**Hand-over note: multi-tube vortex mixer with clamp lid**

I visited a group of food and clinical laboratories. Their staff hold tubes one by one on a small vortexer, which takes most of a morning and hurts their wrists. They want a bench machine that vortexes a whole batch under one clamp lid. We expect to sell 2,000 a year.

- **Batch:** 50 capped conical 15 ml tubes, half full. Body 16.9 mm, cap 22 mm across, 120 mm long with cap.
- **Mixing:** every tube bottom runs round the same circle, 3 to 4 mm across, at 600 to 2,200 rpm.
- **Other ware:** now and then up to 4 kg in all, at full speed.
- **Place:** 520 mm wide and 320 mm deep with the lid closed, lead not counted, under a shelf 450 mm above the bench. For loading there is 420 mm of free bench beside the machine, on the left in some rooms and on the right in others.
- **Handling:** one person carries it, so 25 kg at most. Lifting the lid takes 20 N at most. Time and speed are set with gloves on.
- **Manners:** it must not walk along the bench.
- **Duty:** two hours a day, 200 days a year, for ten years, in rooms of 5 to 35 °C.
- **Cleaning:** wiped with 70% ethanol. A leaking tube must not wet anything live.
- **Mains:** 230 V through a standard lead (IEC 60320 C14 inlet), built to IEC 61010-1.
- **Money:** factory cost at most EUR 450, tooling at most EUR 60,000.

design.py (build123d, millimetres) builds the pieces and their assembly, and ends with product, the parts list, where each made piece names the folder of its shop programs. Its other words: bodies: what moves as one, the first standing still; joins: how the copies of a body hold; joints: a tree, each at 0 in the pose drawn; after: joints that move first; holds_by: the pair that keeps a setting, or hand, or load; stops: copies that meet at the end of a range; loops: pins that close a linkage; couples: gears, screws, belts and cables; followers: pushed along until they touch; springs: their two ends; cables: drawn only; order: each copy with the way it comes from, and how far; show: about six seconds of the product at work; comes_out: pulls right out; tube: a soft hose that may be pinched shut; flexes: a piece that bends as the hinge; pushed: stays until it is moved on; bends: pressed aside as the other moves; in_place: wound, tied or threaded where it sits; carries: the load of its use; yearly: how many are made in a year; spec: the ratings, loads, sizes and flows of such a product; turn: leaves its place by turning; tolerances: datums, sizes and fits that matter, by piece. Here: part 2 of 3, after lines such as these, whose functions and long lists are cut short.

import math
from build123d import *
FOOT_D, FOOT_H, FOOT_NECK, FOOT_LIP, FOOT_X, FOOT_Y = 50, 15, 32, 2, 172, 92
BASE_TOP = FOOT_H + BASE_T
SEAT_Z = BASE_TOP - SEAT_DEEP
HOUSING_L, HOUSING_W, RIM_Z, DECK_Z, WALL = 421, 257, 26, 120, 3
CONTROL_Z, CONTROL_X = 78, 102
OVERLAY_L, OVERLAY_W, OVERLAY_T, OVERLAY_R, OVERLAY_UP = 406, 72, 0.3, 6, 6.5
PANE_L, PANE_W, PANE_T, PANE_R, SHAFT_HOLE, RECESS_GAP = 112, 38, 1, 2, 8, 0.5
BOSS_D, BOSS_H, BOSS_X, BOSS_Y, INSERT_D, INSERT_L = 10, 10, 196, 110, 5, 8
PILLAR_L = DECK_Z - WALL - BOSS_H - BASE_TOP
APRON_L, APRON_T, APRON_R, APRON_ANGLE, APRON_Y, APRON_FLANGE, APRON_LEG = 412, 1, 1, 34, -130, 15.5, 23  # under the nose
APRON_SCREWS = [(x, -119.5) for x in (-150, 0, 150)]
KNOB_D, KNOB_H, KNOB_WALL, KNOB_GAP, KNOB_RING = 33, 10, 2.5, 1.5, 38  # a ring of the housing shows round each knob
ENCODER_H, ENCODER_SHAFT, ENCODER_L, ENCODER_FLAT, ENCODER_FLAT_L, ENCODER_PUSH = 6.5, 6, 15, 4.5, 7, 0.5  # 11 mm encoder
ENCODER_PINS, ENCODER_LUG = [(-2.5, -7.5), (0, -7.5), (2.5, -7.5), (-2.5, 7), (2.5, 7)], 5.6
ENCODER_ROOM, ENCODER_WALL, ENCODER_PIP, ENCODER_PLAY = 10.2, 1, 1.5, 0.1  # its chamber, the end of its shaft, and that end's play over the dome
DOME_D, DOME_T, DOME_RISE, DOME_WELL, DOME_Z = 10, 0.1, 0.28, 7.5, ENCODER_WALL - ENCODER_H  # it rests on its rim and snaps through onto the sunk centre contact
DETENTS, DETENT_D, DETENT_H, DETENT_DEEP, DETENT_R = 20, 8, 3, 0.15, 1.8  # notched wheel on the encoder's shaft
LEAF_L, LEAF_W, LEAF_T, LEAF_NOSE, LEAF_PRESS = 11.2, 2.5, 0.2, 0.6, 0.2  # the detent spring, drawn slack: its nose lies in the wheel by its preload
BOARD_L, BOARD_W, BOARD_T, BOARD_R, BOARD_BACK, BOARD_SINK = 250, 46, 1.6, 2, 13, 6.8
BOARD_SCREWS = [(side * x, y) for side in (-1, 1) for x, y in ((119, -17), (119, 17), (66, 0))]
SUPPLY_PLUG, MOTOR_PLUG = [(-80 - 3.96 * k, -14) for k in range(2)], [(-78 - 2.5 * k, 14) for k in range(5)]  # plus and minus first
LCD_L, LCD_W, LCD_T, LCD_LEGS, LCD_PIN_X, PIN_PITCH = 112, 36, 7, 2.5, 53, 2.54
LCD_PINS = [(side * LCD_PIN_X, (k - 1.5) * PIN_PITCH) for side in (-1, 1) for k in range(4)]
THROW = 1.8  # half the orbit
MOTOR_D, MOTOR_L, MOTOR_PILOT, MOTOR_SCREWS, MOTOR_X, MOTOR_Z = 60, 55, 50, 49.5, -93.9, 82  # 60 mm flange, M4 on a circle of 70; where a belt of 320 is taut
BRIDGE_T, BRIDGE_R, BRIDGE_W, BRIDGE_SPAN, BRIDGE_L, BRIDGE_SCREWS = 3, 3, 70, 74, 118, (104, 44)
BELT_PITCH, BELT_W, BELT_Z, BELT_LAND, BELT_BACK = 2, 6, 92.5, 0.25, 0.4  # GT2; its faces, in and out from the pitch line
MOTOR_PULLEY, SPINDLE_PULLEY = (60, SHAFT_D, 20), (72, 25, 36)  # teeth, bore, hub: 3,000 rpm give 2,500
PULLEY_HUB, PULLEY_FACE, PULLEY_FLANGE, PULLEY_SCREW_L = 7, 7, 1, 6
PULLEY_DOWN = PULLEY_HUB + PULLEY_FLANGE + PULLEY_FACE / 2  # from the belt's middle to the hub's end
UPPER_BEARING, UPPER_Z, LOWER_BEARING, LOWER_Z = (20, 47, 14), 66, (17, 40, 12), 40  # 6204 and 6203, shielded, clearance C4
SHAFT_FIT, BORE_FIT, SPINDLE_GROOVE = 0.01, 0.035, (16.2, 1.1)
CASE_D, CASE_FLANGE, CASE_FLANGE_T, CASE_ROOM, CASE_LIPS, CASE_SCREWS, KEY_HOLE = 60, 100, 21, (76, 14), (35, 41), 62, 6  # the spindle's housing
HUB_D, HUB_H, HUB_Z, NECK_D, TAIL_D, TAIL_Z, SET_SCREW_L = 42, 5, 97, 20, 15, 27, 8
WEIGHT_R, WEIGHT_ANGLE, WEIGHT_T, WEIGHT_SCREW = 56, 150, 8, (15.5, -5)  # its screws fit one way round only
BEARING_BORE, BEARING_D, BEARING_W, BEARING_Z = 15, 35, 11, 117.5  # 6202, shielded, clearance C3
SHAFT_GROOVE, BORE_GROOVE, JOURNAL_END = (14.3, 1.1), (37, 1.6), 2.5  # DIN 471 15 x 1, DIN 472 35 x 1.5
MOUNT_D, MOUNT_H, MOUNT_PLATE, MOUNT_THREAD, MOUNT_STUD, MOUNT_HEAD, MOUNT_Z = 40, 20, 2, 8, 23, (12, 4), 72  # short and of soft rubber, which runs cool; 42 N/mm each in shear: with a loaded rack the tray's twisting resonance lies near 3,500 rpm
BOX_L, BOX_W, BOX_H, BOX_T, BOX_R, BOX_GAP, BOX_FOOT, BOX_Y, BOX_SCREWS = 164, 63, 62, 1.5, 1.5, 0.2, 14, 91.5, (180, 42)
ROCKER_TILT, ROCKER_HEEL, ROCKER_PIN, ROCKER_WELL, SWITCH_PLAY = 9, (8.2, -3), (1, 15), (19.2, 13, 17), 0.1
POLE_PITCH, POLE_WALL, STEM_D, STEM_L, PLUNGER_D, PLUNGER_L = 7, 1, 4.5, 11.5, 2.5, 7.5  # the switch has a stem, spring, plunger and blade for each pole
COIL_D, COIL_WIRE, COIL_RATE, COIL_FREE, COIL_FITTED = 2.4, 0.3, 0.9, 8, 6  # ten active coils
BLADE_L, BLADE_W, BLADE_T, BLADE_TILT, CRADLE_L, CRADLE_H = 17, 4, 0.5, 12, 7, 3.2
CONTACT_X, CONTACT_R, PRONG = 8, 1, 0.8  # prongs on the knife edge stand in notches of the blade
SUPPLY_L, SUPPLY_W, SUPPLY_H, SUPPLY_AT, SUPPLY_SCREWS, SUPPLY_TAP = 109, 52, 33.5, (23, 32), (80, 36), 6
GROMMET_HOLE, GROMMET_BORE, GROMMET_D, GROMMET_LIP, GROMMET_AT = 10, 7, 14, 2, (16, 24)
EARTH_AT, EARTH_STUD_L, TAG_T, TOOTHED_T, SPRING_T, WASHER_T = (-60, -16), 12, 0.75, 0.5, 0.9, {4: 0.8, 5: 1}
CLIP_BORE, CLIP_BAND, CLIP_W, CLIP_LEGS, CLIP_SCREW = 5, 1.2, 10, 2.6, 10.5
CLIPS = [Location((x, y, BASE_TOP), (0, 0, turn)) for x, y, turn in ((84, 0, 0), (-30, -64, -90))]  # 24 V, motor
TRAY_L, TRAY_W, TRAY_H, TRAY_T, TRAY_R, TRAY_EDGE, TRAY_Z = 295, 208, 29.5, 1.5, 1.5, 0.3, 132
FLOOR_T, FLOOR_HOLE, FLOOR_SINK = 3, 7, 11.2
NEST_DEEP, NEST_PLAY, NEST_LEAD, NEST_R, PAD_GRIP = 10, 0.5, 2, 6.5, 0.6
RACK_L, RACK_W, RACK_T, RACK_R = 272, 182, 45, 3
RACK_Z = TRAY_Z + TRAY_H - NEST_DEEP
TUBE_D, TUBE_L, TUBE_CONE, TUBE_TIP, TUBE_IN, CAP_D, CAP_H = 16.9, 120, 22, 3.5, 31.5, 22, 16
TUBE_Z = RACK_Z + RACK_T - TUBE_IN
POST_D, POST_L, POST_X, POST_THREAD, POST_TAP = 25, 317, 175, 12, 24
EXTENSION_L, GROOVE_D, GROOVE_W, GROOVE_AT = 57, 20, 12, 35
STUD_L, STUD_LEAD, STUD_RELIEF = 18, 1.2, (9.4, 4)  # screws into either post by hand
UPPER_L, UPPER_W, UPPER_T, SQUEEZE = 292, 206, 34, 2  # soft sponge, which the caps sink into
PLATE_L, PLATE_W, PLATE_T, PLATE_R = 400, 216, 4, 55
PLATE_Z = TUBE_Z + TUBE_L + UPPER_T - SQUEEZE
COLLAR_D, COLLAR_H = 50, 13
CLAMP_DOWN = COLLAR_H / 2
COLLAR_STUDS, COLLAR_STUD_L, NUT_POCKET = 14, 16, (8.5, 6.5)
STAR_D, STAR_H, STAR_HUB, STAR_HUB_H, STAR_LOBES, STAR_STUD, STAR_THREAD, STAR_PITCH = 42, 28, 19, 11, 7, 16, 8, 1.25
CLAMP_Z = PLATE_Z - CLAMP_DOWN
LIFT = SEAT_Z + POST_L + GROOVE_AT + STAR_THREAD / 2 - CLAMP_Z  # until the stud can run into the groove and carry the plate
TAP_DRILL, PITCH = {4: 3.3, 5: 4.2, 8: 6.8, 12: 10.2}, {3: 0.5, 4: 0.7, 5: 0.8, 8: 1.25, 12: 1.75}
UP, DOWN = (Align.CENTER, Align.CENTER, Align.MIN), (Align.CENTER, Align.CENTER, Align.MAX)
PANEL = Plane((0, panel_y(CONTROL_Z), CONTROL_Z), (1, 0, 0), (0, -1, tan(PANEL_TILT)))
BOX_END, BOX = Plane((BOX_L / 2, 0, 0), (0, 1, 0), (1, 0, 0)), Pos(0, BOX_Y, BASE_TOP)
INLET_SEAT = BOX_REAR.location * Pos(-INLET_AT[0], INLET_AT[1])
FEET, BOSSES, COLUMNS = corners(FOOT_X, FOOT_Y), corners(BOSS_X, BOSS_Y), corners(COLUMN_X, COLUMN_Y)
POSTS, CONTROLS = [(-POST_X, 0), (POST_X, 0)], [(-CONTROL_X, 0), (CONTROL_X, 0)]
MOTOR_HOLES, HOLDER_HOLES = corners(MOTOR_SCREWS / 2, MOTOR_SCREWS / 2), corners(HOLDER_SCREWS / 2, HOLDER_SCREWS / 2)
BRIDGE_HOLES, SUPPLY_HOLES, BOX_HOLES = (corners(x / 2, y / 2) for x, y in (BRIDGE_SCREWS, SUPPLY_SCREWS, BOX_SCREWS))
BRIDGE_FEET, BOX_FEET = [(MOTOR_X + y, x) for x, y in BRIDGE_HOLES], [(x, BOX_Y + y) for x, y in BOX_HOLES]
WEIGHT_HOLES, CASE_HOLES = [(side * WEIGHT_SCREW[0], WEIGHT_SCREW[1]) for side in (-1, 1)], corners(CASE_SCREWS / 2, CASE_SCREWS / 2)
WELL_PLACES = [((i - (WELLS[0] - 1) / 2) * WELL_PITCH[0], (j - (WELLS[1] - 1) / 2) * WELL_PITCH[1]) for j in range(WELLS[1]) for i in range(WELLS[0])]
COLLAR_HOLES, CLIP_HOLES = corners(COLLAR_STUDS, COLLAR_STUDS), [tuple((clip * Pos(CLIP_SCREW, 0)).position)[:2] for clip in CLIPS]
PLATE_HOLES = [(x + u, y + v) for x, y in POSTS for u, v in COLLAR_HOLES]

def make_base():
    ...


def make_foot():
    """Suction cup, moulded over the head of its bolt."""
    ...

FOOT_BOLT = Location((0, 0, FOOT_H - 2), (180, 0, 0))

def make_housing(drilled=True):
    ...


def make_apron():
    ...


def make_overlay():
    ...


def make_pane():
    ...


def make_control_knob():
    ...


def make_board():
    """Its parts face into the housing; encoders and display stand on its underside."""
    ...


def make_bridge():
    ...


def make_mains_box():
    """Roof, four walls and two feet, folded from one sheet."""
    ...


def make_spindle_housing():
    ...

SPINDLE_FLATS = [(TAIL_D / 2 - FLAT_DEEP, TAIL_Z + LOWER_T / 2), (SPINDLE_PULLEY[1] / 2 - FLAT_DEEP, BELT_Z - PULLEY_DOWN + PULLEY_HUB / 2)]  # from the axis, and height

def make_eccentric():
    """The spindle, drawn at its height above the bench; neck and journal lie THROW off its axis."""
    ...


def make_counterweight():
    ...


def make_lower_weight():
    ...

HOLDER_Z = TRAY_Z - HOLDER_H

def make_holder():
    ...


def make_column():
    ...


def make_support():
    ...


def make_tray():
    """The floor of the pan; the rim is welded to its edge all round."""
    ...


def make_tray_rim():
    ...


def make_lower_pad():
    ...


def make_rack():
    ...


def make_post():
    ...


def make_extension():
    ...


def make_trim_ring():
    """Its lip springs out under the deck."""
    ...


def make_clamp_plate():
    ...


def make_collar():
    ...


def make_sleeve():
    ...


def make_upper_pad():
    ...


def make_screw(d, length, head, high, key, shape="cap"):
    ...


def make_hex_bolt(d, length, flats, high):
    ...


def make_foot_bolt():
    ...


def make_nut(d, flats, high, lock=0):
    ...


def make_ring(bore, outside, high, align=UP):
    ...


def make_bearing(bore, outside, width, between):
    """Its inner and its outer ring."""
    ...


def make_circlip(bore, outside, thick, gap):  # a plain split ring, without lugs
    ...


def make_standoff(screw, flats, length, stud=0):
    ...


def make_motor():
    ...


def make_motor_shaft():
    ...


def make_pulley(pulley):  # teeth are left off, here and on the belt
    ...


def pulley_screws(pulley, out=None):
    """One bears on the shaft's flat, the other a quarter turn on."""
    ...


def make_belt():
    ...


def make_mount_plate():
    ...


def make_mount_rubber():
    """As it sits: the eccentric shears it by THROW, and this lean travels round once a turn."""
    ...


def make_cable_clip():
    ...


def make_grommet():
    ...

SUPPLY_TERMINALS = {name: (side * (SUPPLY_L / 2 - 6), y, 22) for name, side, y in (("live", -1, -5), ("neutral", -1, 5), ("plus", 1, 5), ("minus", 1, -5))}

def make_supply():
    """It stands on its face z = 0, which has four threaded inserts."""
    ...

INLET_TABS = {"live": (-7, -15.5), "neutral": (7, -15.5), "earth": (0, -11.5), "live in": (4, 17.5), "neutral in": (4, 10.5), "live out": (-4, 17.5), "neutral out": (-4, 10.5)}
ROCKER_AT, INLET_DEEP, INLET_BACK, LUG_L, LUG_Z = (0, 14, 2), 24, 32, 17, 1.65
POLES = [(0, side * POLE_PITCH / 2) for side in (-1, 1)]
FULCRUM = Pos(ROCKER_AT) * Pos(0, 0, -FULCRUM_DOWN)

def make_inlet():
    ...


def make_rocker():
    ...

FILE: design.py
def make_plunger():
    with BuildPart() as plunger:
        Cylinder(PLUNGER_D / 2, PLUNGER_L - PLUNGER_D / 2, align=DOWN)
        with Locations((0, 0, PLUNGER_D / 2 - PLUNGER_L)):
            Sphere(PLUNGER_D / 2)
    return plunger.part


def make_contact_blade():
    """A seesaw, which tips as the plunger passes its knife edge; if it sticks, the stem strikes the side of its cradle."""
    with BuildPart() as blade:
        with BuildSketch(Plane.XZ):
            Rectangle(CRADLE_L + 2 * BLADE_T, CRADLE_H, align=(Align.CENTER, Align.MIN))
            with Locations((0, CRADLE_H)):
                Rectangle(BLADE_L, BLADE_T, align=(Align.CENTER, Align.MIN))
            with Locations((0, BLADE_T)):
                Rectangle(CRADLE_L, CRADLE_H, align=(Align.CENTER, Align.MIN), mode=Mode.SUBTRACT)
        extrude(amount=BLADE_W / 2, both=True)
        with GridLocations(0, BLADE_W - PRONG, 1, 2):
            Box(PRONG + 4 * SWITCH_PLAY, PRONG + SWITCH_PLAY, BLADE_T, align=UP, mode=Mode.SUBTRACT)
    return blade.part


def make_earth_tag():
    with BuildPart() as tag:
        add(make_ring(4.3, 8, TAG_T))
        with Locations((5, 0)):
            Box(3.6, 2.8, TAG_T, align=UP)
        add(Location((6.2, 0, LUG_Z), (0, 90, 0)) * make_ring(1.8, 2 * LUG_Z, 4.8))
    return tag.part


def make_tag_sleeve():
    with BuildPart() as sleeve:
        with BuildSketch(Plane.YZ.offset(LUG_L)), Locations((0, LUG_Z)):
            Circle(2.15)
            Circle(LUG_Z + 0.03, mode=Mode.SUBTRACT)
        extrude(amount=-10)
    return sleeve.part


LEAF_AT = Pos(0, DETENT_D / 2 - DETENT_DEEP - LEAF_PRESS + LEAF_NOSE, -ENCODER_WALL - DETENT_H)


def make_encoder():
    with BuildPart() as encoder:
        Box(12, 13.2, ENCODER_H, align=DOWN)
        with Locations((0, 0, -ENCODER_H + 1.5)):
            with GridLocations(2 * ENCODER_LUG, 0, 2, 1):
                Box(0.6, 2.1, 4.5, align=DOWN)
            with Locations(*ENCODER_PINS):
                Box(0.8, 0.4, 5, align=DOWN)
            with Locations(*[(x, 0.9 * y) for x, y in ENCODER_PINS]):
                Box(0.8, 1.6, 0.4, align=DOWN)
        Cylinder(3.5, 5, align=UP)
        with Locations((0, 0, 5)):
            Hole(2.55, 8)
        with Locations((0, 0, DOME_Z)):
            Box(ENCODER_ROOM, ENCODER_ROOM, ENCODER_H - 2 * ENCODER_WALL, align=UP, mode=Mode.SUBTRACT)
            Cylinder(DOME_WELL / 2, ENCODER_PUSH - ENCODER_PLAY - DOME_RISE, align=DOWN, mode=Mode.SUBTRACT)
        with Locations(LEAF_AT * Pos(0, LEAF_T)):
            Box(LEAF_L + SWITCH_PLAY, LEAF_T + SWITCH_PLAY, LEAF_W, align=(Align.CENTER, Align.MAX, Align.MIN), mode=Mode.SUBTRACT)
    return encoder.part


def make_encoder_shaft():
    with BuildPart() as shaft:
        with Locations((0, 0, ENCODER_L)):
            Cylinder(2.5, ENCODER_L + 3 - ENCODER_PUSH, align=DOWN)
            Cylinder(ENCODER_SHAFT / 2, ENCODER_L - 5 - ENCODER_PUSH, align=DOWN)
        chamfer(shaft.edges().sort_by(Axis.Z)[-1], 0.5)
        with Locations((0, ENCODER_FLAT - ENCODER_SHAFT / 2, ENCODER_L)):
            Box(ENCODER_SHAFT, ENCODER_SHAFT, ENCODER_FLAT_L, align=(Align.CENTER, Align.MIN, Align.MAX), mode=Mode.SUBTRACT)
        with BuildSketch(Plane.XY.offset(-ENCODER_WALL)):  # the detent wheel, in one with the shaft and without its wipers
            Circle(DETENT_D / 2)
            with PolarLocations(DETENT_D / 2 - DETENT_DEEP + DETENT_R, DETENTS):
                Circle(DETENT_R, mode=Mode.SUBTRACT)
        extrude(amount=-DETENT_H)
        with Locations((0, 0, DOME_Z + DOME_RISE + DOME_T + ENCODER_PLAY)):
            Cylinder(ENCODER_PIP / 2, DETENT_H, align=UP)
    return shaft.part


def make_detent_spring():
    """A leaf with its ends in slots of the encoder's body, and a nose that drops into the wheel's notches."""
    with BuildPart() as leaf:
        with BuildSketch():
            Circle(LEAF_NOSE)
            split(bisect_by=Plane.XZ.offset(-LEAF_T))
            Rectangle(LEAF_L, LEAF_T, align=(Align.CENTER, Align.MIN))
            Circle(LEAF_NOSE - LEAF_T, mode=Mode.SUBTRACT)
        extrude(amount=LEAF_W)
    return leaf.part


def make_snap_dome():
    with BuildPart() as dome:
        with BuildSketch(Plane.XZ):
            with BuildLine():
                under, over = (TangentArc((0, DOME_RISE + z), (DOME_D / 2, z), tangent=(1, 0)) for z in (0, DOME_T))
                Line(under @ 0, over @ 0)
                Line(under @ 1, over @ 1)
            make_face()
        revolve(axis=Axis.Z)
    return dome.part


def make_display():
    with BuildPart() as display:
        with Locations((0, 0, LCD_LEGS)):
            Box(LCD_L, LCD_W, LCD_T, align=UP)
            with Locations(*LCD_PINS):
                Box(PIN_PITCH, PIN_PITCH, LCD_LEGS, align=DOWN)
                Box(0.64, 0.64, LCD_LEGS + 3, align=DOWN)
    return display.part


def make_segments():
    """The display's lit segments: time and speed, running above and set below."""
    lit, bars = {"0": "abcdef", "2": "abdeg", "3": "abcdg"}, dict(a=(0, 2), g=(0, 0), d=(0, -2), f=(-1, 1), b=(1, 1), e=(-1, -1), c=(1, -1))
    with BuildPart() as segments:
        with BuildSketch():
            for reading, left, y, tall in (("0030", -45, 6, 12), ("2000", 17, 6, 12), ("0030", -46, -8, 7), ("2000", 29, -8, 7)):
                for place, digit in enumerate(reading):
                    for u, v in (bars[name] for name in lit[digit]):
                        with Locations((left + (0.8 * place + 0.25 * u) * tall, y + v * tall / 4)):
                            Rectangle(0.38 * tall, 0.1 * tall, rotation=90 * abs(u))
        extrude(amount=0.05)
    return segments.part


def make_star_knob():
    with BuildPart() as knob:
        with BuildSketch(Plane.XY.offset(STAR_HUB_H)) as star:
            Circle(STAR_D / 2)
            with PolarLocations(STAR_D * 0.61, STAR_LOBES):
                Circle(STAR_D * 0.19, mode=Mode.SUBTRACT)
            fillet(star.vertices(), 2)
        extrude(amount=STAR_H - STAR_HUB_H)
        with Locations(Location((0, 0, STAR_H - 1.2 * STAR_D), (90, 0, 0))):
            Sphere(1.2 * STAR_D, mode=Mode.INTERSECT)
        with BuildSketch():
            Circle(STAR_HUB / 2)
            with PolarLocations(STAR_HUB / 2 + 1.2, STAR_LOBES):
                Circle(2, mode=Mode.SUBTRACT)
        extrude(amount=STAR_HUB_H)
        Cylinder(STAR_THREAD / 2, STAR_HUB_H, align=UP, mode=Mode.SUBTRACT)
    return knob.part


def make_star_stud():
    with BuildPart() as stud:
        with Locations((0, 0, -STAR_STUD)):
            Cylinder(STAR_THREAD / 2, STAR_STUD + STAR_HUB_H, align=UP)
        chamfer(stud.edges().sort_by(Axis.Z)[0], 0.75)
    return stud.part


def make_tube():
    top, r = TUBE_L - 1.5, TUBE_D / 2
    with BuildPart() as tube:
        with BuildSketch(Plane.XZ):
            Polygon((0, 0), (TUBE_TIP / 2, 0), (r - 0.2, TUBE_CONE), (r, top - CAP_H), (r, top), (r - 1, top), (r - 1.2, TUBE_CONE), (TUBE_TIP / 2 - 0.8, 1), (0, 1), align=None)
        revolve(axis=Axis.Z)
    return tube.part


def make_cap():
    with BuildPart() as cap:
        with BuildSketch():
            RegularPolygon(CAP_D / 2, 16)
        extrude(amount=-CAP_H)
        Hole(6, 0.5)
        with Locations((0, 0, -1.5)):
            Cylinder(TUBE_D / 2, CAP_H, align=DOWN, mode=Mode.SUBTRACT)
    return cap.part


# Places
def at(places, z, turn=(0, 0, 0), y=0):
    return [Location((u, v + y, z), turn) for u, v in places]


def on_panel(places, out, turn=(0, 0, 0)):
    return [PANEL.location * place for place in at(places, out, turn)]


def point(place, *local):
    return list((place * Pos(*local)).position)


OVER = (180, 0, 0)
BOARD = on_panel([(0, 0)], -BOARD_BACK, (0, 180, 0))[0]
MOTOR = Location((MOTOR_X, 0, MOTOR_Z))
PULLEYS = [Location((MOTOR_X, 0, BELT_Z + PULLEY_DOWN), (0, 180, 0)), Pos(0, 0, BELT_Z - PULLEY_DOWN)]  # on the motor, on the spindle
INLET, GROMMET = BOX * INLET_SEAT, BOX * BOX_END.location * Pos(*GROMMET_AT)
ROCKER = INLET * Location(ROCKER_AT, (0, -ROCKER_TILT, 0))
PLUNGERS, BLADES = [ROCKER * place for place in at(POLES, -COIL_FITTED)], [INLET * FULCRUM * place for place in at(POLES, 0, (0, BLADE_TILT, 0))]
SUPPLY = BOX * Location((SUPPLY_AT[0], BOX_T - BOX_W / 2, SUPPLY_AT[1]), (-90, 0, 0))
EARTH = BOX * Location((*EARTH_AT, BOX_H - BOX_T), OVER)  # under the roof
TAG_AT = EARTH * Location((0, 0, TOOTHED_T), (0, 0, -90))
ENCODERS = on_panel(CONTROLS, ENCODER_H - BOARD_BACK)
COLLARS = [Location((x, y, PLATE_Z - COLLAR_H), (0, 0, 180 if x < 0 else 0)) for x, y in POSTS]
STARS = [collar * Location((POST_D / 2 + STAR_STUD, 0, COLLAR_H - CLAMP_DOWN), (0, 90, 0)) for collar in COLLARS]

if __name__ == "__main__":
    foot, foot_bolt, pillar, insert = make_foot(), make_foot_bolt(), make_standoff(4, 7, PILLAR_L, INSERT_L), make_ring(4, INSERT_D, INSERT_L, DOWN)
    mount_plate, mount_rubber, column, support, post, ring = make_mount_plate(), make_mount_rubber(), make_column(), make_support(), make_post(), make_trim_ring()
    rim, clip, clinch_stud, nut = make_tray_rim(), make_cable_clip(), Cylinder(1.5, COLLAR_STUD_L, align=UP), make_nut(3, 5.5, 2.4, 1.6)
    washer = {d: make_ring(bore, outside, WASHER_T[d]) for d, bore, outside in ((4, 4.3, 9), (5, 5.3, 10))}
    crank_bearing, upper_bearing, lower_bearing = make_bearing(BEARING_BORE, BEARING_D, BEARING_W, 21.4), make_bearing(*UPPER_BEARING, 28.6), make_bearing(*LOWER_BEARING, 24.4)
    encoder, encoder_shaft, knob = make_encoder(), make_encoder_shaft(), make_control_knob()
    dome, leaf, plunger, blade, coil = make_snap_dome(), make_detent_spring(), make_plunger(), make_contact_blade(), make_ring(COIL_D - 2 * COIL_WIRE, COIL_D, COIL_FITTED)
    collar, sleeve, star, stud, tube, cap = make_collar(), make_sleeve(), make_star_knob(), make_star_stud(), make_tube(), make_cap()
    m4x10, m4x20, m5x12, m5x30 = (make_screw(*sizes) for sizes in ((4, 10, 7, 4, 3), (4, 20, 7, 4, 3), (5, 12, 8.5, 5, 4), (5, 30, 8.5, 5, 4)))
    m3x6, low_m4x10, m8x20 = (make_screw(*sizes, "button") for sizes in ((3, 6, 5.7, 1.65, 2), (4, 10, 7.6, 2.2, 2.5), (8, 20, 14, 4.4, 5)))
    flush_m3x6, flush_m4x12, flush_m5x12 = (make_screw(*sizes, "countersunk") for sizes in ((3, 6, 6.72, 1.86, 2), (4, 12, 8.96, 2.48, 2.5), (5, 12, 11.2, 3.1, 3)))
    m12x30, pulley_screw, spacer = make_hex_bolt(12, 30, 18, 7.5), make_screw(4, PULLEY_SCREW_L, 4, 4, 2, "set"), make_standoff(3, 5.5, BOARD_BACK - WALL)
    assembly = Compound(children=[
        Pos(0, 0, FOOT_H) * make_base(),  # Base-1
        *[place * foot for place in at(FEET, 0)],  # Foot
        *[place * FOOT_BOLT * foot_bolt for place in at(FEET, 0)],  # Foot bolt
        BOX * make_mains_box(),  # Mains box-1
        *[place * m4x10 for place in at(BOX_FEET, BASE_TOP + BOX_T)],  # Box screw, thread lock
        SUPPLY * make_supply(),  # Power supply-1
        *[SUPPLY * place * m3x6 for place in at(SUPPLY_HOLES, -BOX_T, OVER)],  # Supply screw, thread lock
        INLET * make_inlet(),  # Mains inlet-1
        ROCKER * make_rocker(),  # Mains rocker-1
        *[place * coil for place in PLUNGERS],  # Rocker spring
        *[place * plunger for place in PLUNGERS],  # Rocker plunger
        *[place * blade for place in BLADES],  # Contact blade
        GROMMET * make_grommet(),  # Grommet-1
        EARTH * Pos(0, 0, -BOX_T) * Cylinder(2, EARTH_STUD_L, align=UP),  # Earth stud-1
        EARTH * make_ring(4.3, 8, TOOTHED_T),  # Earth washer-1
        TAG_AT * make_earth_tag(),  # Earth tag-1
        TAG_AT * make_tag_sleeve(),  # Earth tag sleeve-1
        TAG_AT * Pos(0, 0, TAG_T) * make_circlip(4.1, 7.6, SPRING_T, 0.5),  # Lock washer-1
        TAG_AT * Pos(0, 0, TAG_T + SPRING_T) * make_nut(4, 7, 3.2),  # Earth nut-1
        *[place * clip for place in CLIPS],  # Cable clip
        *[place * washer[4] for place in at(CLIP_HOLES, BASE_TOP + CLIP_LEGS)],  # Clip washer
        *[place * m4x10 for place in at(CLIP_HOLES, BASE_TOP + CLIP_LEGS + WASHER_T[4])],  # Clip screw, thread lock
        Pos(0, 0, BASE_TOP) * make_apron(),  # Apron-1
        *[place * m4x10 for place in at(APRON_SCREWS, BASE_TOP + APRON_T)],  # Apron screw, thread lock
        Location((MOTOR_X, 0, BASE_TOP), (0, 0, 90)) * make_bridge(),  # Motor bridge-1
        *[place * washer[5] for place in at(BRIDGE_FEET, BASE_TOP + BRIDGE_T)],  # Bridge washer
        *[place * m5x12 for place in at(BRIDGE_FEET, BASE_TOP + BRIDGE_T + WASHER_T[5])],  # Bridge screw, thread lock
        MOTOR * make_motor(),  # Motor-1
        MOTOR * make_motor_shaft(),  # Motor shaft-1
        *[MOTOR * place * low_m4x10 for place in at(MOTOR_HOLES, BRIDGE_T)],  # Motor screw, thread lock
        PULLEYS[0] * make_pulley(MOTOR_PULLEY),  # Motor pulley-1
        PULLEYS[1] * make_pulley(SPINDLE_PULLEY),  # Spindle pulley-1
        *[hub * place * pulley_screw for hub, pulley in zip(PULLEYS, (MOTOR_PULLEY, SPINDLE_PULLEY)) for place in pulley_screws(pulley)],  # Pulley screw, thread lock
        Pos(0, 0, BELT_Z) * make_belt(),  # Belt-1
        Pos(0, 0, SEAT_Z) * make_spindle_housing(),  # Spindle housing-1
        *[place * m5x30 for place in at(CASE_HOLES, SEAT_Z + CASE_FLANGE_T)],  # Spindle screw, thread lock
        Pos(0, 0, UPPER_Z) * upper_bearing[0],  # Upper bearing inner ring-1
        Pos(0, 0, UPPER_Z) * upper_bearing[1],  # Upper bearing outer ring-1
        Pos(0, 0, LOWER_Z) * lower_bearing[0],  # Lower bearing inner ring-1
        Pos(0, 0, LOWER_Z) * lower_bearing[1],  # Lower bearing outer ring-1
        Location() * make_eccentric(),  # Eccentric-1
        Pos(0, 0, LOWER_Z - 1) * make_circlip(SPINDLE_GROOVE[0], 20.8, 1, 3.5),  # Spindle circlip-1
        Location((0, 0, TAIL_Z), (0, 0, 180)) * make_lower_weight(),  # Lower weight-1
        Location((0, SPINDLE_FLATS[0][0] + SET_SCREW_L, SPINDLE_FLATS[0][1]), (-90, 0, 0)) * make_screw(5, SET_SCREW_L, 5, 5, 2.5, "set"),  # Set screw, thread lock-1
        Pos(0, -THROW, HUB_Z + HUB_H) * make_counterweight(),  # Counterweight-1
        *[place * flush_m4x12 for place in at(WEIGHT_HOLES, HUB_Z + HUB_H + WEIGHT_T, y=-THROW)],  # Weight screw, thread lock
        Pos(0, -THROW, BEARING_Z) * crank_bearing[0],  # Bearing inner ring-1
        Pos(0, -THROW, BEARING_Z) * crank_bearing[1],  # Bearing outer ring-1
        Pos(0, -THROW, BEARING_Z + BEARING_W) * make_circlip(SHAFT_GROOVE[0], 18.7, 1, 3.3),  # Shaft circlip-1
        Pos(0, -THROW, BEARING_Z - 1.5) * make_circlip(30.2, BORE_GROOVE[0], 1.5, 6.8),  # Bore circlip-1
        Pos(0, -THROW, HOLDER_Z) * make_holder(),  # Bearing holder-1
        *[place * column for place in at(COLUMNS, SEAT_Z)],  # Column
        *[place * m8x20 for place in at(COLUMNS, FOOT_H, OVER)],  # Column screw, thread lock
        *[place * mount_plate for place in at(COLUMNS, MOUNT_Z)],  # Mount lower plate
        *[place * mount_rubber for place in at(COLUMNS, MOUNT_Z + MOUNT_PLATE)],  # Mount rubber
        *[place * mount_plate for place in at(COLUMNS, MOUNT_Z + MOUNT_H, OVER, -THROW)],  # Mount upper plate
        *[place * support for place in at(COLUMNS, MOUNT_Z + MOUNT_H, y=-THROW)],  # Support
        Location() * make_housing(),  # Housing-1
        *[place * insert for place in at(BOSSES, BASE_TOP + PILLAR_L, OVER)],  # Insert
        *[place * pillar for place in at(BOSSES, BASE_TOP)],  # Standoff
        *[place * m4x20 for place in at(BOSSES, FOOT_H, OVER)],  # Housing screw, thread lock
        *[place * ring for place in at(POSTS, DECK_Z)],  # Trim ring
        PANEL.location * Pos(0, 0, -OVERLAY_T - PANE_T) * make_pane(),  # Window pane-1
        PANEL.location * Pos(0, 0, -OVERLAY_T) * make_overlay(),  # Overlay-1
        BOARD * make_board(),  # Control board-1
        *[place * spacer for place in on_panel(BOARD_SCREWS, -BOARD_BACK)],  # Board standoff
        *[place * flush_m3x6 for place in on_panel(BOARD_SCREWS, -OVERLAY_T - 0.04)],  # Panel screw, nylon patch
        *[place * m3x6 for place in on_panel(BOARD_SCREWS, -BOARD_BACK - BOARD_T, OVER)],  # Board screw, thread lock
        PANEL.location * Pos(0, 0, -BOARD_BACK) * make_display(),  # Display-1
        PANEL.location * Pos(0, 0, LCD_LEGS + LCD_T - BOARD_BACK) * make_segments(),  # Display segments-1
        *[place * encoder for place in ENCODERS],  # Encoder
        *[place * encoder_shaft for place in ENCODERS],  # Encoder shaft
        *[place * LEAF_AT * leaf for place in ENCODERS],  # Detent spring
        *[place * Pos(0, 0, DOME_Z) * dome for place in ENCODERS],  # Snap dome
        *[place * knob for place in on_panel(CONTROLS, KNOB_GAP)],  # Control knob
        Pos(0, -THROW, TRAY_Z) * make_tray(),  # Tray-1
        *[Location((0, -THROW, TRAY_Z), (0, 0, turn)) * rim for turn in (0, 180)],  # Tray rim
        *[place * flush_m5x12 for place in at(HOLDER_HOLES, TRAY_Z + FLOOR_T, y=-THROW)],  # Holder screw, thread lock
        *[place * flush_m5x12 for place in at(COLUMNS, TRAY_Z + FLOOR_T, y=-THROW)],  # Tray screw, thread lock
        Pos(0, -THROW, TRAY_Z + FLOOR_T) * make_lower_pad(),  # Lower pad-1
        Pos(0, -THROW, RACK_Z) * make_rack(),  # Rack-1
        *[place * tube for place in at(WELL_PLACES, TUBE_Z, y=-THROW)],  # Tube
        *[place * cap for place in at(WELL_PLACES, TUBE_Z + TUBE_L, y=-THROW)],  # Tube cap
        *[place * post for place in at(POSTS, SEAT_Z)],  # Post
        *[place * m12x30 for place in at(POSTS, FOOT_H, OVER)],  # Post bolt, thread lock
        Pos(POST_X, 0, SEAT_Z + POST_L) * make_extension(),  # Post extension-1
        Pos(0, 0, PLATE_Z) * make_clamp_plate(),  # Clamp plate-1
        Pos(0, 0, PLATE_Z - UPPER_T) * make_upper_pad(),  # Upper pad-1
        *[place * collar for place in COLLARS],  # Collar
        *[place * sleeve for place in COLLARS],  # Sleeve
        *[place * clinch_stud for place in at(PLATE_HOLES, PLATE_Z + PLATE_T, OVER)],  # Collar stud
        *[place * nut for place in at(PLATE_HOLES, PLATE_Z - COLLAR_H + NUT_POCKET[1], OVER)],  # Collar nut
        *[place * star for place in STARS],  # Clamp knob
        *[place * stud for place in STARS],  # Clamp stud
    ])


def copies(name, count, first=1):
    return [f"{name}-{k}" for k in range(first, count + 1)]


def made(folder, material, finish, **more):
    return dict(folder=folder, material=material, finish=finish, **more)


def unit(name, material, finish, grams, *threads, **more):
    return dict(bought=name, material=material, finish=finish, grams=grams, threads=list(threads), **more)


def thread(male, d, pitch, start, end):
    return {"male": male, "d": d, "pitch": pitch, "from": list(start), "to": list(end)}


def bearing_seats(*heights):
    return {"features": [{"at": [0, 0, z], "size": "JS6"} for z in heights]}


def put(*names, way=(0, 0, 1), travel=30):
    return {"put": [n for name in names for n in ([name] if isinstance(name, str) else name)], "from": list(way), "travel": travel}

def wire(colour, start, *way, end, d=2.3):
    """start and end: a terminal, and the way in which the wire leaves it."""
    return {"d": d, "finish": f"{colour} plastic", "through": [["frame", start[0], list(start[1])], *[["frame", list(p)] for p in way], ["frame", end[0], [-c for c in end[1]]]]}


def clipped(clip, k, count, d):
    """The way of wire k of a bundle through its clip."""
    return [point(clip * Location((0, y, CLIP_BORE / 2 + CLIP_BAND), (0, 360 * k / count, 0)), 0, 0, (CLIP_BORE - d) / 2) for y in (-CLIP_W, -CLIP_W / 2, CLIP_W / 2, CLIP_W)]


def act(name, joint, move, grip, place, by, curve, source="worked"):
    return {"act": name, "joint": joint, "from": move[0], "to": move[1], "grip": grip, "at": list(place), "hold": "Base-1", "by": by, "curve": curve, "source": source}


BRUSHLESS = "brushless DC motor 60 mm, 24 V 40 W, 3000 rpm, shaft 8 x 25, with built-in driver, PWM input and Hall speed output"
MOUNT = "rubber buffer mount 40 x 20 M8, two studs 23 mm, natural rubber, 45 Shore A"
ENCODER = "rotary encoder 11 mm, 20 detents, 20 pulses, shaft 15, push switch 5 N, detent torque 10 N mm"
DISPLAY = "segment LCD module 112 x 36, 16 digits, negative, with serial driver and backlight, 5 V 0.2 W"
MAINS = f"IEC appliance inlet with switch and fuse, C14, 10 A, snap-in, 1.5 mm, rocker 4 N, its springs {COIL_RATE} N/mm, free length {COIL_FREE}"  # fuse 5 x 20, T 2 A
STAR = "star knob 42, fluted hub, M8x16 stud"
TAG = "crimp ring terminal M4, red, 0.5-1.5 mm2"
TUBE = "conical centrifuge tube 15 ml with screw cap"
TUBES = len(WELL_PLACES)
OUT, IN, BELOW = list(PANEL.z_dir), list(-PANEL.z_dir), (0, 0, -1)
LOOSE = 720  # two turns free a clamp knob
PARKED, UNSCREWED = ((d - POST_D) / 2 / STAR_PITCH * 360 for d in (GROOVE_D, COLLAR_D))  # its stud on the groove's floor, and out of the collar
SWINGING = PARKED + 90
SWITCHED, CLICK = 2 * ROCKER_TILT, 360 / DETENTS
JOURNAL = [0, -THROW, BEARING_Z + BEARING_W / 2]
FIRST_TUBE = (WELL_PLACES[0][0], WELL_PLACES[0][1] - THROW)

TAB = {name: (point(INLET, x, y, -INLET_BACK), (0, -1, 0)) for name, (x, y) in INLET_TABS.items()}
TERMINAL = {name: (point(SUPPLY, *place), (0, 1, 0)) for name, place in SUPPLY_TERMINALS.items()}
PIN = [(point(BOARD, x, y, BOARD_T), IN) for x, y in SUPPLY_PLUG + MOTOR_PLUG]
LEAD = [(point(MOTOR * Rot(0, 0, 4 * k - 30), MOTOR_D / 2, 0, 18 - MOTOR_L), (1, -0.4, 0)) for k in range(5)]
WIRES = [  # mains stays in its box; the board's leads are long enough to plug in with the housing raised
    wire("brown", TAB["live"], (-54, 76, 49), (-61, 73, 66), end=TAB["live in"]),
    wire("blue", TAB["neutral"], (-68, 76, 55), end=TAB["neutral in"]),
    wire("brown", TAB["live out"], (-48, 80, 76), (-39, 95, 72), (-29, 99, 66), end=TERMINAL["live"]),
    wire("blue", TAB["neutral out"], (-53, 76, 67), (-44, 76, 66), (-39, 94, 58), (-29, 99, 55), end=TERMINAL["neutral"]),
    wire("#7fb814", TAB["earth"], (-62, 70, 50), (-74, 70, 66), (-76, 92, 80), (-68, 100, 85), end=(point(TAG_AT, 11, 0, LUG_Z), Plane(TAG_AT).x_dir)),
    *[wire(colour, TERMINAL[pole], (68, 102, 54 + 8 * k), *[point(GROMMET, 0, 2.8 * k - 1.4, z) for z in (-7, -BOX_T, 4)], (89, 94, 42 + 3 * k), (87, 50, 36 + 3 * k),
           *clipped(CLIPS[0], 1 - k, 2, 2.4)[::-1], (78, -40, 40 + 3 * k), (14, -64, 54 + 3 * k), (18, -84, 54 + 3 * k), (66, -92, 46 + 3 * k), end=PIN[k], d=2.4)
      for k, (colour, pole) in enumerate((("red", "plus"), ("black", "minus")))],
    *[wire(colour, LEAD[k], (-52 + k, -44, 42 + k), *clipped(CLIPS[1], k, 5, 1.8), (14, -68, 34 + 2 * k), (16, -82, 38 + 2 * k), (-24, -88, 44 + 2 * k), (0, -98 + k, 56 + 2 * k),
           (66 + 2.5 * k, -96 + k, 70), end=PIN[2 + k], d=1.8) for k, colour in enumerate(("red", "black", "blue", "white", "yellow"))],
]
PLATE_END, KNOBS = (PLATE_L / 2 - 4, -PLATE_W / 5, PLATE_Z), [point(star, 0, 0, STAR_H - 10) for star in STARS]
ACTS = [  # both clamp knobs, and both control knobs, are worked alike; plate and rack take a hand at each end
    act("key press", "mains", (0, SWITCHED), "Mains rocker-1", point(INLET, 6, ROCKER_AT[1], 5.8), [*copies("Rocker spring", 2), *[[f"Rocker plunger-{k}", f"Contact blade-{k}"] for k in (1, 2)]],
        [[0, 4], [7, 3.4], [11, -1.1], [SWITCHED, -1.8]]),
    act("loosen clamp knob", "left clamp", (0, LOOSE), "Clamp knob-1", KNOBS[0], [["Clamp stud-1", "Post-1"]], [[0, 900], [15, 20], [LOOSE, 10]]),
    act("lift", "plate.slide", (SQUEEZE, LIFT), "Clamp plate-1", PLATE_END, [["Sleeve-2", "Post-2"]], [[SQUEEZE, 14], [LIFT, 14]]),
    act("run stud into groove", "right clamp", (LOOSE, SWINGING), "Clamp knob-2", KNOBS[1], ["friction of the thread"], [[LOOSE, 10], [SWINGING, 10]]),
    act("swing plate aside, and back after loading", "plate.turn", (0, -180), "Clamp plate-1", (-POST_X + 25, -PLATE_W / 2 + 4, PLATE_Z),
        [["Sleeve-2", "Post extension-1"], "friction of the sleeve, which the overhanging plate cocks on the post"], [[0, 2], [-5, 1.5], [-180, 1.5]]),
    act("tube from hole", "tube", (0, 40), "Tube cap-1", (*FIRST_TUBE, TUBE_Z + TUBE_L - CAP_H / 2), [["Tube-1", "Rack-1"]], [[0, 0.5], [2, 0.2], [4, 0.07], [40, 0.07]]),
    act("lift", "rack", (0, 40), "Rack-1", (RACK_L / 2, -RACK_W / 4, RACK_Z + RACK_T - 12), [["Rack-1", "Lower pad-1"]], [[0, 8], [NEST_DEEP, 5], [40, 5]]),
    act("run stud out of groove", "right clamp", (SWINGING, LOOSE), "Clamp knob-2", KNOBS[1], ["friction of the thread"], [[SWINGING, 10], [LOOSE, 10]]),
    act("press plate onto caps", "plate.slide", (LIFT, 0), "Clamp plate-1", PLATE_END, [["Sleeve-2", "Post-2"], "squeeze of the sponge on 50 caps"], [[LIFT, -13], [SQUEEZE, -13], [0, 45]]),
    act("lock clamp knob", "left clamp", (LOOSE, 0), "Clamp knob-1", KNOBS[0], [["Clamp stud-1", "Post-1"]], [[LOOSE, 10], [15, 20], [0, 1200]]),
    act("knob detent", "speed.turn", (0, CLICK), "Control knob-2", point(ENCODERS[1], 0, 0, ENCODER_L - 2), [["Detent spring-2", "Encoder shaft-2"]], [[0, 2], [5, 10], [13, -4.5], [CLICK, 2]]),
    act("key press", "speed.slide", (0, ENCODER_PUSH), "Control knob-2", point(PANEL.location, CONTROL_X, 0, KNOB_GAP + KNOB_H), ["Snap dome-2"],
        [[0, 0.5], [ENCODER_PLAY, 0.5], [0.25, 5.6], [0.45, 4], [ENCODER_PUSH, 5]]),
]

product = {
    "name": "Multi-tube vortex mixer",
    "yearly": 2000,
    "pieces": {
        "Base": made("base", "mild steel S235", "black paint"),
        "Foot": made("foot", "rubber NBR", "black rubber"),
        "Housing": made("housing", "ABS V0", "white plastic"),
        "Apron": made("apron", "steel DC01", "white paint"),
        "Overlay": made("overlay", "PET", "#3a4854 plastic"),
        "Window pane": made("pane", "PET", "clear"),
        "Control knob": made("control_knob", "ABS", "white plastic"),
        "Control board": made("board", "FR4", "green"),
        "Motor bridge": made("bridge", "mild steel S235", "zinc steel"),
        "Mains box": made("mains_box", "galvanised steel DX51D", "zinc steel"),
        "Spindle housing": made("spindle_housing", "aluminium 6061-T6", "aluminium"),
        "Eccentric": made("eccentric", "stainless steel 303", "stainless steel"),
        "Counterweight": made("counterweight", "mild steel S235", "zinc steel"),
        "Lower weight": made("lower_weight", "mild steel S235", "zinc steel"),
        "Bearing holder": made("holder", "aluminium 6061-T6", "aluminium"),
        "Column": made("column", "aluminium 6061-T6", "aluminium"),
        "Support": made("support", "aluminium 6061-T6", "#2a2a2a anodised aluminium"),
        "Tray": made("tray", "aluminium 5052-H32", "#6a6a6a anodised aluminium"),
        "Tray rim": made("tray_rim", "aluminium 5052-H32", "#6a6a6a anodised aluminium"),
        "Lower pad": made("lower_pad", "foam", "#262626 foam"),
        "Rack": made("rack", "foam", "#262626 foam"),
        "Post": made("post", "stainless steel 303", "polished stainless steel", threads=[thread(False, POST_THREAD, 1.75, (0, 0, z), (0, 0, abs(z - POST_TAP))) for z in (0, POST_L)]),
        "Post extension": made("extension", "stainless steel 303", "polished stainless steel", threads=[thread(True, POST_THREAD, 1.75, (0, 0, -STUD_RELIEF[1]), (0, 0, -STUD_L))]),
        "Trim ring": made("trim_ring", "silicone", "#c3c7cb rubber"),
        "Clamp plate": made("clamp_plate", "aluminium 5052-H32", "#333333 paint"),
        "Collar": made("collar", "aluminium 6061-T6", "#2a2a2a anodised aluminium"),
        "Sleeve": made("sleeve", "acetal (POM)", "black plastic"),
        "Upper pad": made("upper_pad", "foam", "#262626 foam"),
        "Foot bolt": {"bought": "ISO4017 M8x12"},
        "Supply screw, thread lock": {"bought": "ISO7380 M3x6"},
        "Box screw, thread lock": {"bought": "ISO4762 M4x10"},
        "Clip screw, thread lock": {"bought": "ISO4762 M4x10"},
        "Apron screw, thread lock": {"bought": "ISO4762 M4x10"},
        "Motor screw, thread lock": {"bought": "ISO7380 M4x10"},
        "Housing screw, thread lock": {"bought": "ISO4762 M4x20"},
        "Post bolt, thread lock": {"bought": "ISO4017 M12x30"},
        "Bridge screw, thread lock": {"bought": "ISO4762 M5x12"},
        "Spindle screw, thread lock": {"bought": "ISO4762 M5x30"},
        "Holder screw, thread lock": {"bought": "ISO10642 M5x12 A2"},
        "Column screw, thread lock": {"bought": "ISO7380 M8x20"},
        "Tray screw, thread lock": {"bought": "ISO10642 M5x12 A2"},
        "Weight screw, thread lock": {"bought": "ISO10642 M4x12"},
        "Set screw, thread lock": {"bought": "ISO4026 M5x8"},
        "Pulley screw, thread lock": {"bought": "ISO4026 M4x6"},
        "Panel screw, nylon patch": {"bought": "ISO10642 M3x6"},  # liquid lock would crack the ABS
        "Board screw, thread lock": {"bought": "ISO7380 M3x6"},
        "Collar stud": {"bought": "STUD M3x16", "finish": "#333333 paint"},
        "Collar nut": {"bought": "ISO10511 M3"},
        "Earth stud": {"bought": "STUD M4x12"},
        "Earth nut": {"bought": "ISO4032 M4"},
        "Clip washer": {"bought": "ISO7089 M4"},
        "Bridge washer": {"bought": "ISO7089 M5"},
        "Insert": {"bought": "INSERT M4x8"},
        "Bearing inner ring": {"bought": "BEARING 6202"},
        "Bearing outer ring": {"bought": "BEARING 6202"},
        "Upper bearing inner ring": {"bought": "BEARING 6204"},
        "Upper bearing outer ring": {"bought": "BEARING 6204"},
        "Lower bearing inner ring": {"bought": "BEARING 6203"},
        "Lower bearing outer ring": {"bought": "BEARING 6203"},
        **{name: unit(f"timing pulley GT2, {pulley[0]} teeth, 6 mm belt, bore {pulley[1]}", "aluminium", "aluminium", grams,
                      *[thread(False, 4, 0.7, point(hole, 0, 0, 0), point(hole, 0, 0, (pulley[1] - pulley[2]) / 2)) for hole in pulley_screws(pulley, pulley[2] / 2)])
           for name, pulley, grams in (("Motor pulley", MOTOR_PULLEY, 32), ("Spindle pulley", SPINDLE_PULLEY, 39))},
        "Belt": unit("timing belt round-tooth 2 mm, 6 wide, endless, 320 long, 160 teeth", "rubber", "black rubber", 2.6, flexible=True),
        "Spindle circlip": unit("shaft circlip DIN 471 17 x 1", "spring steel", "blackened steel", 0.8, flexible=True),
        "Shaft circlip": unit("shaft circlip DIN 471 15 x 1", "spring steel", "blackened steel", 0.7, flexible=True),
        "Bore circlip": unit("bore circlip DIN 472 35 x 1.5", "spring steel", "blackened steel", 3.5, flexible=True),
        "Earth washer": unit("serrated lock washer M4, DIN 6798 A", "spring steel", "zinc steel", 0.1),
        "Grommet": unit("rubber grommet for a 10 mm hole, 10 x 7, 1.5 mm panel", "rubber", "black rubber", 0.6),
        "Lock washer": unit("spring lock washer M4, DIN 127 B", "spring steel", "zinc steel", 0.2),
        "Earth tag": unit(TAG, "copper, tinned", "tin", 0.56),
        "Earth tag sleeve": unit(TAG, "pvc", "red plastic", 0.08),
        "Cable clip": unit("nylon P-clip 5 mm, 10 wide, M4, black", "pa6", "black plastic", 0.6, flexible=True),
        "Standoff": unit("male-female hexagon standoff M4 x 80 + 8, 7 across flats, steel", "zinc steel", "zinc steel", 26,
                         thread(False, 4, 0.7, (0, 0, 0), (0, 0, 10)), thread(True, 4, 0.7, (0, 0, PILLAR_L), (0, 0, PILLAR_L + INSERT_L))),
        "Board standoff": unit("hexagon standoff M3 x 10, female-female, 5.5 across flats, brass", "brass", "brass", 1.8, thread(False, 3, 0.5, (0, 0, 0), (0, 0, BOARD_BACK - WALL))),
        "Motor": unit(BRUSHLESS, "steel", "black paint", 680, *[thread(False, 4, 0.7, (x, y, 0), (x, y, -8)) for x, y in MOTOR_HOLES]),
        "Motor shaft": unit(BRUSHLESS, "steel", "steel", 29),
        **{f"Mount {end} plate": unit(MOUNT, "zinc steel", "zinc steel", 28, thread(True, 8, 1.25, (0, 0, 0), (0, 0, -MOUNT_STUD))) for end in ("lower", "upper")},
        "Mount rubber": unit(MOUNT, "rubber, 45 shore a", "black", 21, flexible=True),
        "Power supply": unit("potted power supply with screw terminals, class II, 24 V 3.75 A 90 W, 109 x 52 x 33.5", "pbt, glass-filled", "black plastic", 230,
                             *[thread(False, 3, 0.5, (x, y, 0), (x, y, SUPPLY_TAP)) for x, y in SUPPLY_HOLES]),
        "Mains inlet": unit(MAINS, "pa6", "black plastic", 27),
        "Mains rocker": unit(MAINS, "pc", "red plastic", 1.5),
        "Rocker spring": unit(MAINS, "spring steel", "steel", 0.04),
        "Rocker plunger": unit(MAINS, "pa6", "white plastic", 0.04),
        "Contact blade": unit(MAINS, "brass, silver-plated", "silver", 0.38),
        "Encoder": unit(ENCODER, "zinc steel", "zinc steel", 4.5),
        "Encoder shaft": unit(ENCODER, "aluminium", "aluminium", 1.1),
        "Detent spring": unit(ENCODER, "stainless spring steel 301", "stainless steel", 0.05, flexible=True),
        "Snap dome": unit(ENCODER, "stainless spring steel 301", "silver", 0.06, flexible=True),
        "Display": unit(DISPLAY, "glass and acrylic light guide", "#101010 plastic", 45),
        "Display segments": unit(DISPLAY, "polariser film", "white, lit", 0.01),  # the lit part of the display's glass
        "Clamp knob": unit(STAR, "pa6, glass-filled", "#333333 plastic", 20),
        "Clamp stud": unit(STAR, "stainless steel", "stainless steel", 11, thread(True, STAR_THREAD, STAR_PITCH, (0, 0, 0), (0, 0, -STAR_STUD))),
        "Tube": unit(TUBE, "PP", "translucent white plastic", 5.2, prop=True),
        "Tube cap": unit(TUBE, "HDPE", "#1fa596 plastic", 1.4, prop=True),
    },
    "bodies": {
        "frame": ["Base-1"],
        "motor": ["Motor shaft-1", "Motor pulley-1", *copies("Pulley screw, thread lock", 2)],
        "rotor": ["Eccentric-1", "Spindle pulley-1", *copies("Pulley screw, thread lock", 4, 3), "Counterweight-1", *copies("Weight screw, thread lock", 2), "Lower weight-1",
                  "Set screw, thread lock-1", "Upper bearing inner ring-1", "Lower bearing inner ring-1", "Spindle circlip-1", "Bearing inner ring-1", "Shaft circlip-1"],
        "tray": ["Tray-1", *copies("Tray rim", 2), "Bearing holder-1", "Bearing outer ring-1", "Bore circlip-1", "Lower pad-1", *copies("Holder screw, thread lock", 4),
                 *copies("Tray screw, thread lock", 4), *copies("Support", 4), *copies("Mount upper plate", 4)],
        **{f"mount {k}": [f"Mount rubber-{k}"] for k in range(1, 5)},
        "rack": ["Rack-1", *copies("Tube", TUBES, 2), *copies("Tube cap", TUBES, 2)],  # every tube lifts out as the first does, and sways about its cap
        "tube": ["Tube-1", "Tube cap-1"],
        "plate": ["Clamp plate-1", "Upper pad-1", *copies("Collar", 2), *copies("Sleeve", 2), *copies("Collar stud", 8), *copies("Collar nut", 8)],
        "extension": ["Post extension-1"],
        "left clamp": ["Clamp knob-1", "Clamp stud-1"],
        "right clamp": ["Clamp knob-2", "Clamp stud-2"],
        "time knob": ["Control knob-1", "Encoder shaft-1"],
        "speed knob": ["Control knob-2", "Encoder shaft-2"],
        "rocker": ["Mains rocker-1", *copies("Rocker spring", 2)],
        **{f"plunger {k}": [f"Rocker plunger-{k}"] for k in (1, 2)},
        **{f"blade {k}": [f"Contact blade-{k}"] for k in (1, 2)},
    },
    "joins": [
        *[[f"Foot-{k}", f"Foot bolt-{k}", "overmould"] for k in range(1, 5)],
        *[[insert, "Housing-1", "press"] for insert in copies("Insert", 4)],  # heat-set
        *[[ring, "Housing-1", "snap"] for ring in copies("Trim ring", 2)],
        *[[f"Trim ring-{k}", f"Post-{k}", "press"] for k in (1, 2)],  # keeps spills out
        *[[part, "Control board-1", "solder"] for part in ("Display-1", *copies("Encoder", 2))],
        *[[f"Control knob-{k}", f"Encoder shaft-{k}", "press"] for k in (1, 2)],
        *[[stud, "Clamp plate-1", "press"] for stud in copies("Collar stud", 8)],
        *[[f"Sleeve-{k}", f"Collar-{k}", "press"] for k in (1, 2)],
        ["Mains inlet-1", "Mains box-1", "snap"], ["Grommet-1", "Mains box-1", "snap"], ["Earth stud-1", "Mains box-1", "press"],
        ["Tray rim-1", "Tray-1", "weld"], ["Tray rim-2", "Tray-1", "weld"], ["Tray rim-1", "Tray rim-2", "weld"],  # TIG, tight all round and dressed flush
        ["Window pane-1", "Housing-1", "glue"], ["Overlay-1", "Housing-1", "glue"],
        ["Upper pad-1", "Clamp plate-1", "glue"],
        ["Lower pad-1", "Tray-1", "rests"],  # also squeezed between the rims, and pulled out to wash
        ["Bearing inner ring-1", "Eccentric-1", "press"], ["Bearing outer ring-1", "Bearing holder-1", "press"],
        *[[f"{end} bearing {ring} ring-1", seat, "press"] for end in ("Upper", "Lower") for ring, seat in (("inner", "Eccentric-1"), ("outer", "Spindle housing-1"))],
    ],
    "joints": [
        {"name": "motor", "type": "hinge", "on": "frame", "moves": "motor", "at": [MOTOR_X, 0, MOTOR_Z], "axis": [0, 0, 1]},
        {"name": "spindle", "type": "hinge", "on": "frame", "moves": "rotor", "at": [0, 0, UPPER_Z], "axis": [0, 0, 1]},
        {"name": "orbit", "type": "hinge", "on": "rotor", "moves": "tray", "at": JOURNAL, "axis": [0, 0, 1]},
        *[{"name": f"whirl {k}", "type": "hinge", "on": "frame", "moves": f"mount {k}", "at": [x, y, MOUNT_Z + MOUNT_PLATE], "axis": [0, 0, 1], "flexes": f"Mount rubber-{k}"}
          for k, (x, y) in enumerate(COLUMNS, 1)],  # the rubber is bonded at both ends and doesn't spin: only its lean goes round
        {"name": "plate", "type": "turn-slide", "on": "frame", "moves": "plate", "at": [POST_X, 0, CLAMP_Z], "axis": [0, 0, 1], "range": {"slide": [0, LIFT], "turn": [-180, 180]},
         "after": {"left clamp": LOOSE, "right clamp": LOOSE, "plate.slide": LIFT}, "comes_out": True, "holds_by": ["Clamp stud-2", "Post-2"]},  # both studs hold it; on shorter tubes it goes lower, down to the rack
        {"name": "extension", "type": "screw", "on": "frame", "moves": "extension", "at": [POST_X, 0, SEAT_Z + POST_L], "axis": [0, 0, 1], "pitch": PITCH[POST_THREAD],
         "range": [0, STUD_L / PITCH[POST_THREAD] * 360], "comes_out": True},  # on the other post, the plate swings to the left
        {"name": "left clamp", "type": "screw", "on": "plate", "moves": "left clamp", "at": point(STARS[0], 0, 0, 0), "axis": [-1, 0, 0], "pitch": STAR_PITCH,
         "range": [0, UNSCREWED], "comes_out": True},
        {"name": "right clamp", "type": "screw", "on": "plate", "moves": "right clamp", "at": point(STARS[1], 0, 0, 0), "axis": [1, 0, 0], "pitch": STAR_PITCH,
         "range": [PARKED, UNSCREWED], "comes_out": True, "after": {"left clamp": LOOSE, "plate.slide": LIFT}},  # it loosens and locks at any height, at 0; only going in below 0 needs the groove
        {"name": "rack", "type": "slide", "on": "tray", "moves": "rack", "at": [0, -THROW, RACK_Z], "axis": [0, 0, 1], "range": [0, 40], "comes_out": True, "holds_by": "hand", "after": {"plate.slide": LIFT, "plate.turn": -180}},
        {"name": "tube", "type": "slide", "on": "rack", "moves": "tube", "at": [*FIRST_TUBE, TUBE_Z], "axis": [0, 0, 1], "range": [0, 40], "comes_out": True, "holds_by": "hand", "after": {"plate.slide": LIFT, "plate.turn": -180}},
        *[{"name": name, "type": "turn-slide", "on": "frame", "moves": f"{name} knob", "at": point(ENCODERS[k], 0, 0, 0), "axis": IN, "range": {"slide": [0, ENCODER_PUSH]}}
          for k, name in enumerate(("time", "speed"))],
        {"name": "mains", "type": "hinge", "on": "frame", "moves": "rocker", "at": point(INLET, *ROCKER_AT), "axis": list(Plane(INLET).y_dir), "range": [0, SWITCHED]},
        *[{"name": f"plunger {k}", "type": "slide", "on": "rocker", "moves": f"plunger {k}", "at": point(place, 0, 0, 0), "axis": list(Plane(place).z_dir), "range": [0, 1]} for k, place in enumerate(PLUNGERS, 1)],
        *[{"name": f"blade {k}", "type": "hinge", "on": "frame", "moves": f"blade {k}", "at": point(place, 0, 0, 0), "axis": list(-Plane(place).y_dir), "range": [0, 2 * BLADE_TILT]} for k, place in enumerate(BLADES, 1)],
    ],
    "followers": [*[{"joint": f"blade {k}", "between": [f"Contact blade-{k}", "Mains rocker-1"], "pushed": True} for k in (1, 2)],
                  *[{"joint": f"plunger {k}", "between": [f"Rocker plunger-{k}", f"Contact blade-{k}"], "toward": -1} for k in (1, 2)]],
    "springs": [{"copy": f"Rocker spring-{k}", "from": [f"plunger {k}", point(place, 0, 0, 0)], "to": ["rocker", point(place, 0, 0, COIL_FITTED)]} for k, place in enumerate(PLUNGERS, 1)],
    "bends": [[f"{spring}-{k}", f"Encoder shaft-{k}"] for spring in ("Detent spring", "Snap dome") for k in (1, 2)],
    "couples": [{"follows": "spindle", "drive": "motor", "between": ["Spindle pulley-1", "Motor pulley-1"], "belt": "Belt-1"}],
    "loops": [{"between": ["tray", f"mount {k}"], "at": [x, y - THROW, MOUNT_Z + MOUNT_H - MOUNT_PLATE], "axis": [0, 0, 1]} for k, (x, y) in enumerate(COLUMNS, 1)],
    "stops": [{"joint": "left clamp", "at": 0, "between": ["Clamp stud-1", "Post-1"]}, {"joint": "right clamp", "at": PARKED, "between": ["Clamp stud-2", "Post extension-1"]},
              {"joint": "plate.slide", "at": 0, "between": ["Upper pad-1", "Tube cap-2"]}, {"joint": "extension", "at": 0, "between": ["Post extension-1", "Post-2"]},
              *[{"joint": "mains", "at": end, "between": ["Mains rocker-1", "Mains inlet-1"]} for end in (0, SWITCHED)]],
    "cables": WIRES,
    "tolerances": {"Spindle housing": bearing_seats(UPPER_Z + UPPER_BEARING[2] / 2 - SEAT_Z, LOWER_Z + LOWER_BEARING[2] / 2 - SEAT_Z),
                   "Bearing holder": bearing_seats(BEARING_Z + BEARING_W / 2 - HOLDER_Z)},
    "spec": {"size": [463, 284, 399], "grams": 19800, "volts": 230, "watts": 60, "rpm": 2500, "range_c": [4, 40], "mates": [["Rack-1", "tube 15 hole"]],
             "wetted": ["Tube-1", "Tube cap-1"], "meets": ["water", "ethanol"], "acts": ACTS,
             "loads": [{"on": "Bearing holder-1", "newtons": 700, "way": [0, -1, 0], "at": JOURNAL},  # the tray and 4.5 kg at full speed
                       {"on": "Clamp plate-1", "newtons": 100, "way": [0, 0, -1], "at": [0, 0, PLATE_Z + PLATE_T]}]},
    "carries": [{"on": ["Lower pad-1"], "newtons": 45}],
    "order": [
        put("Base-1"),
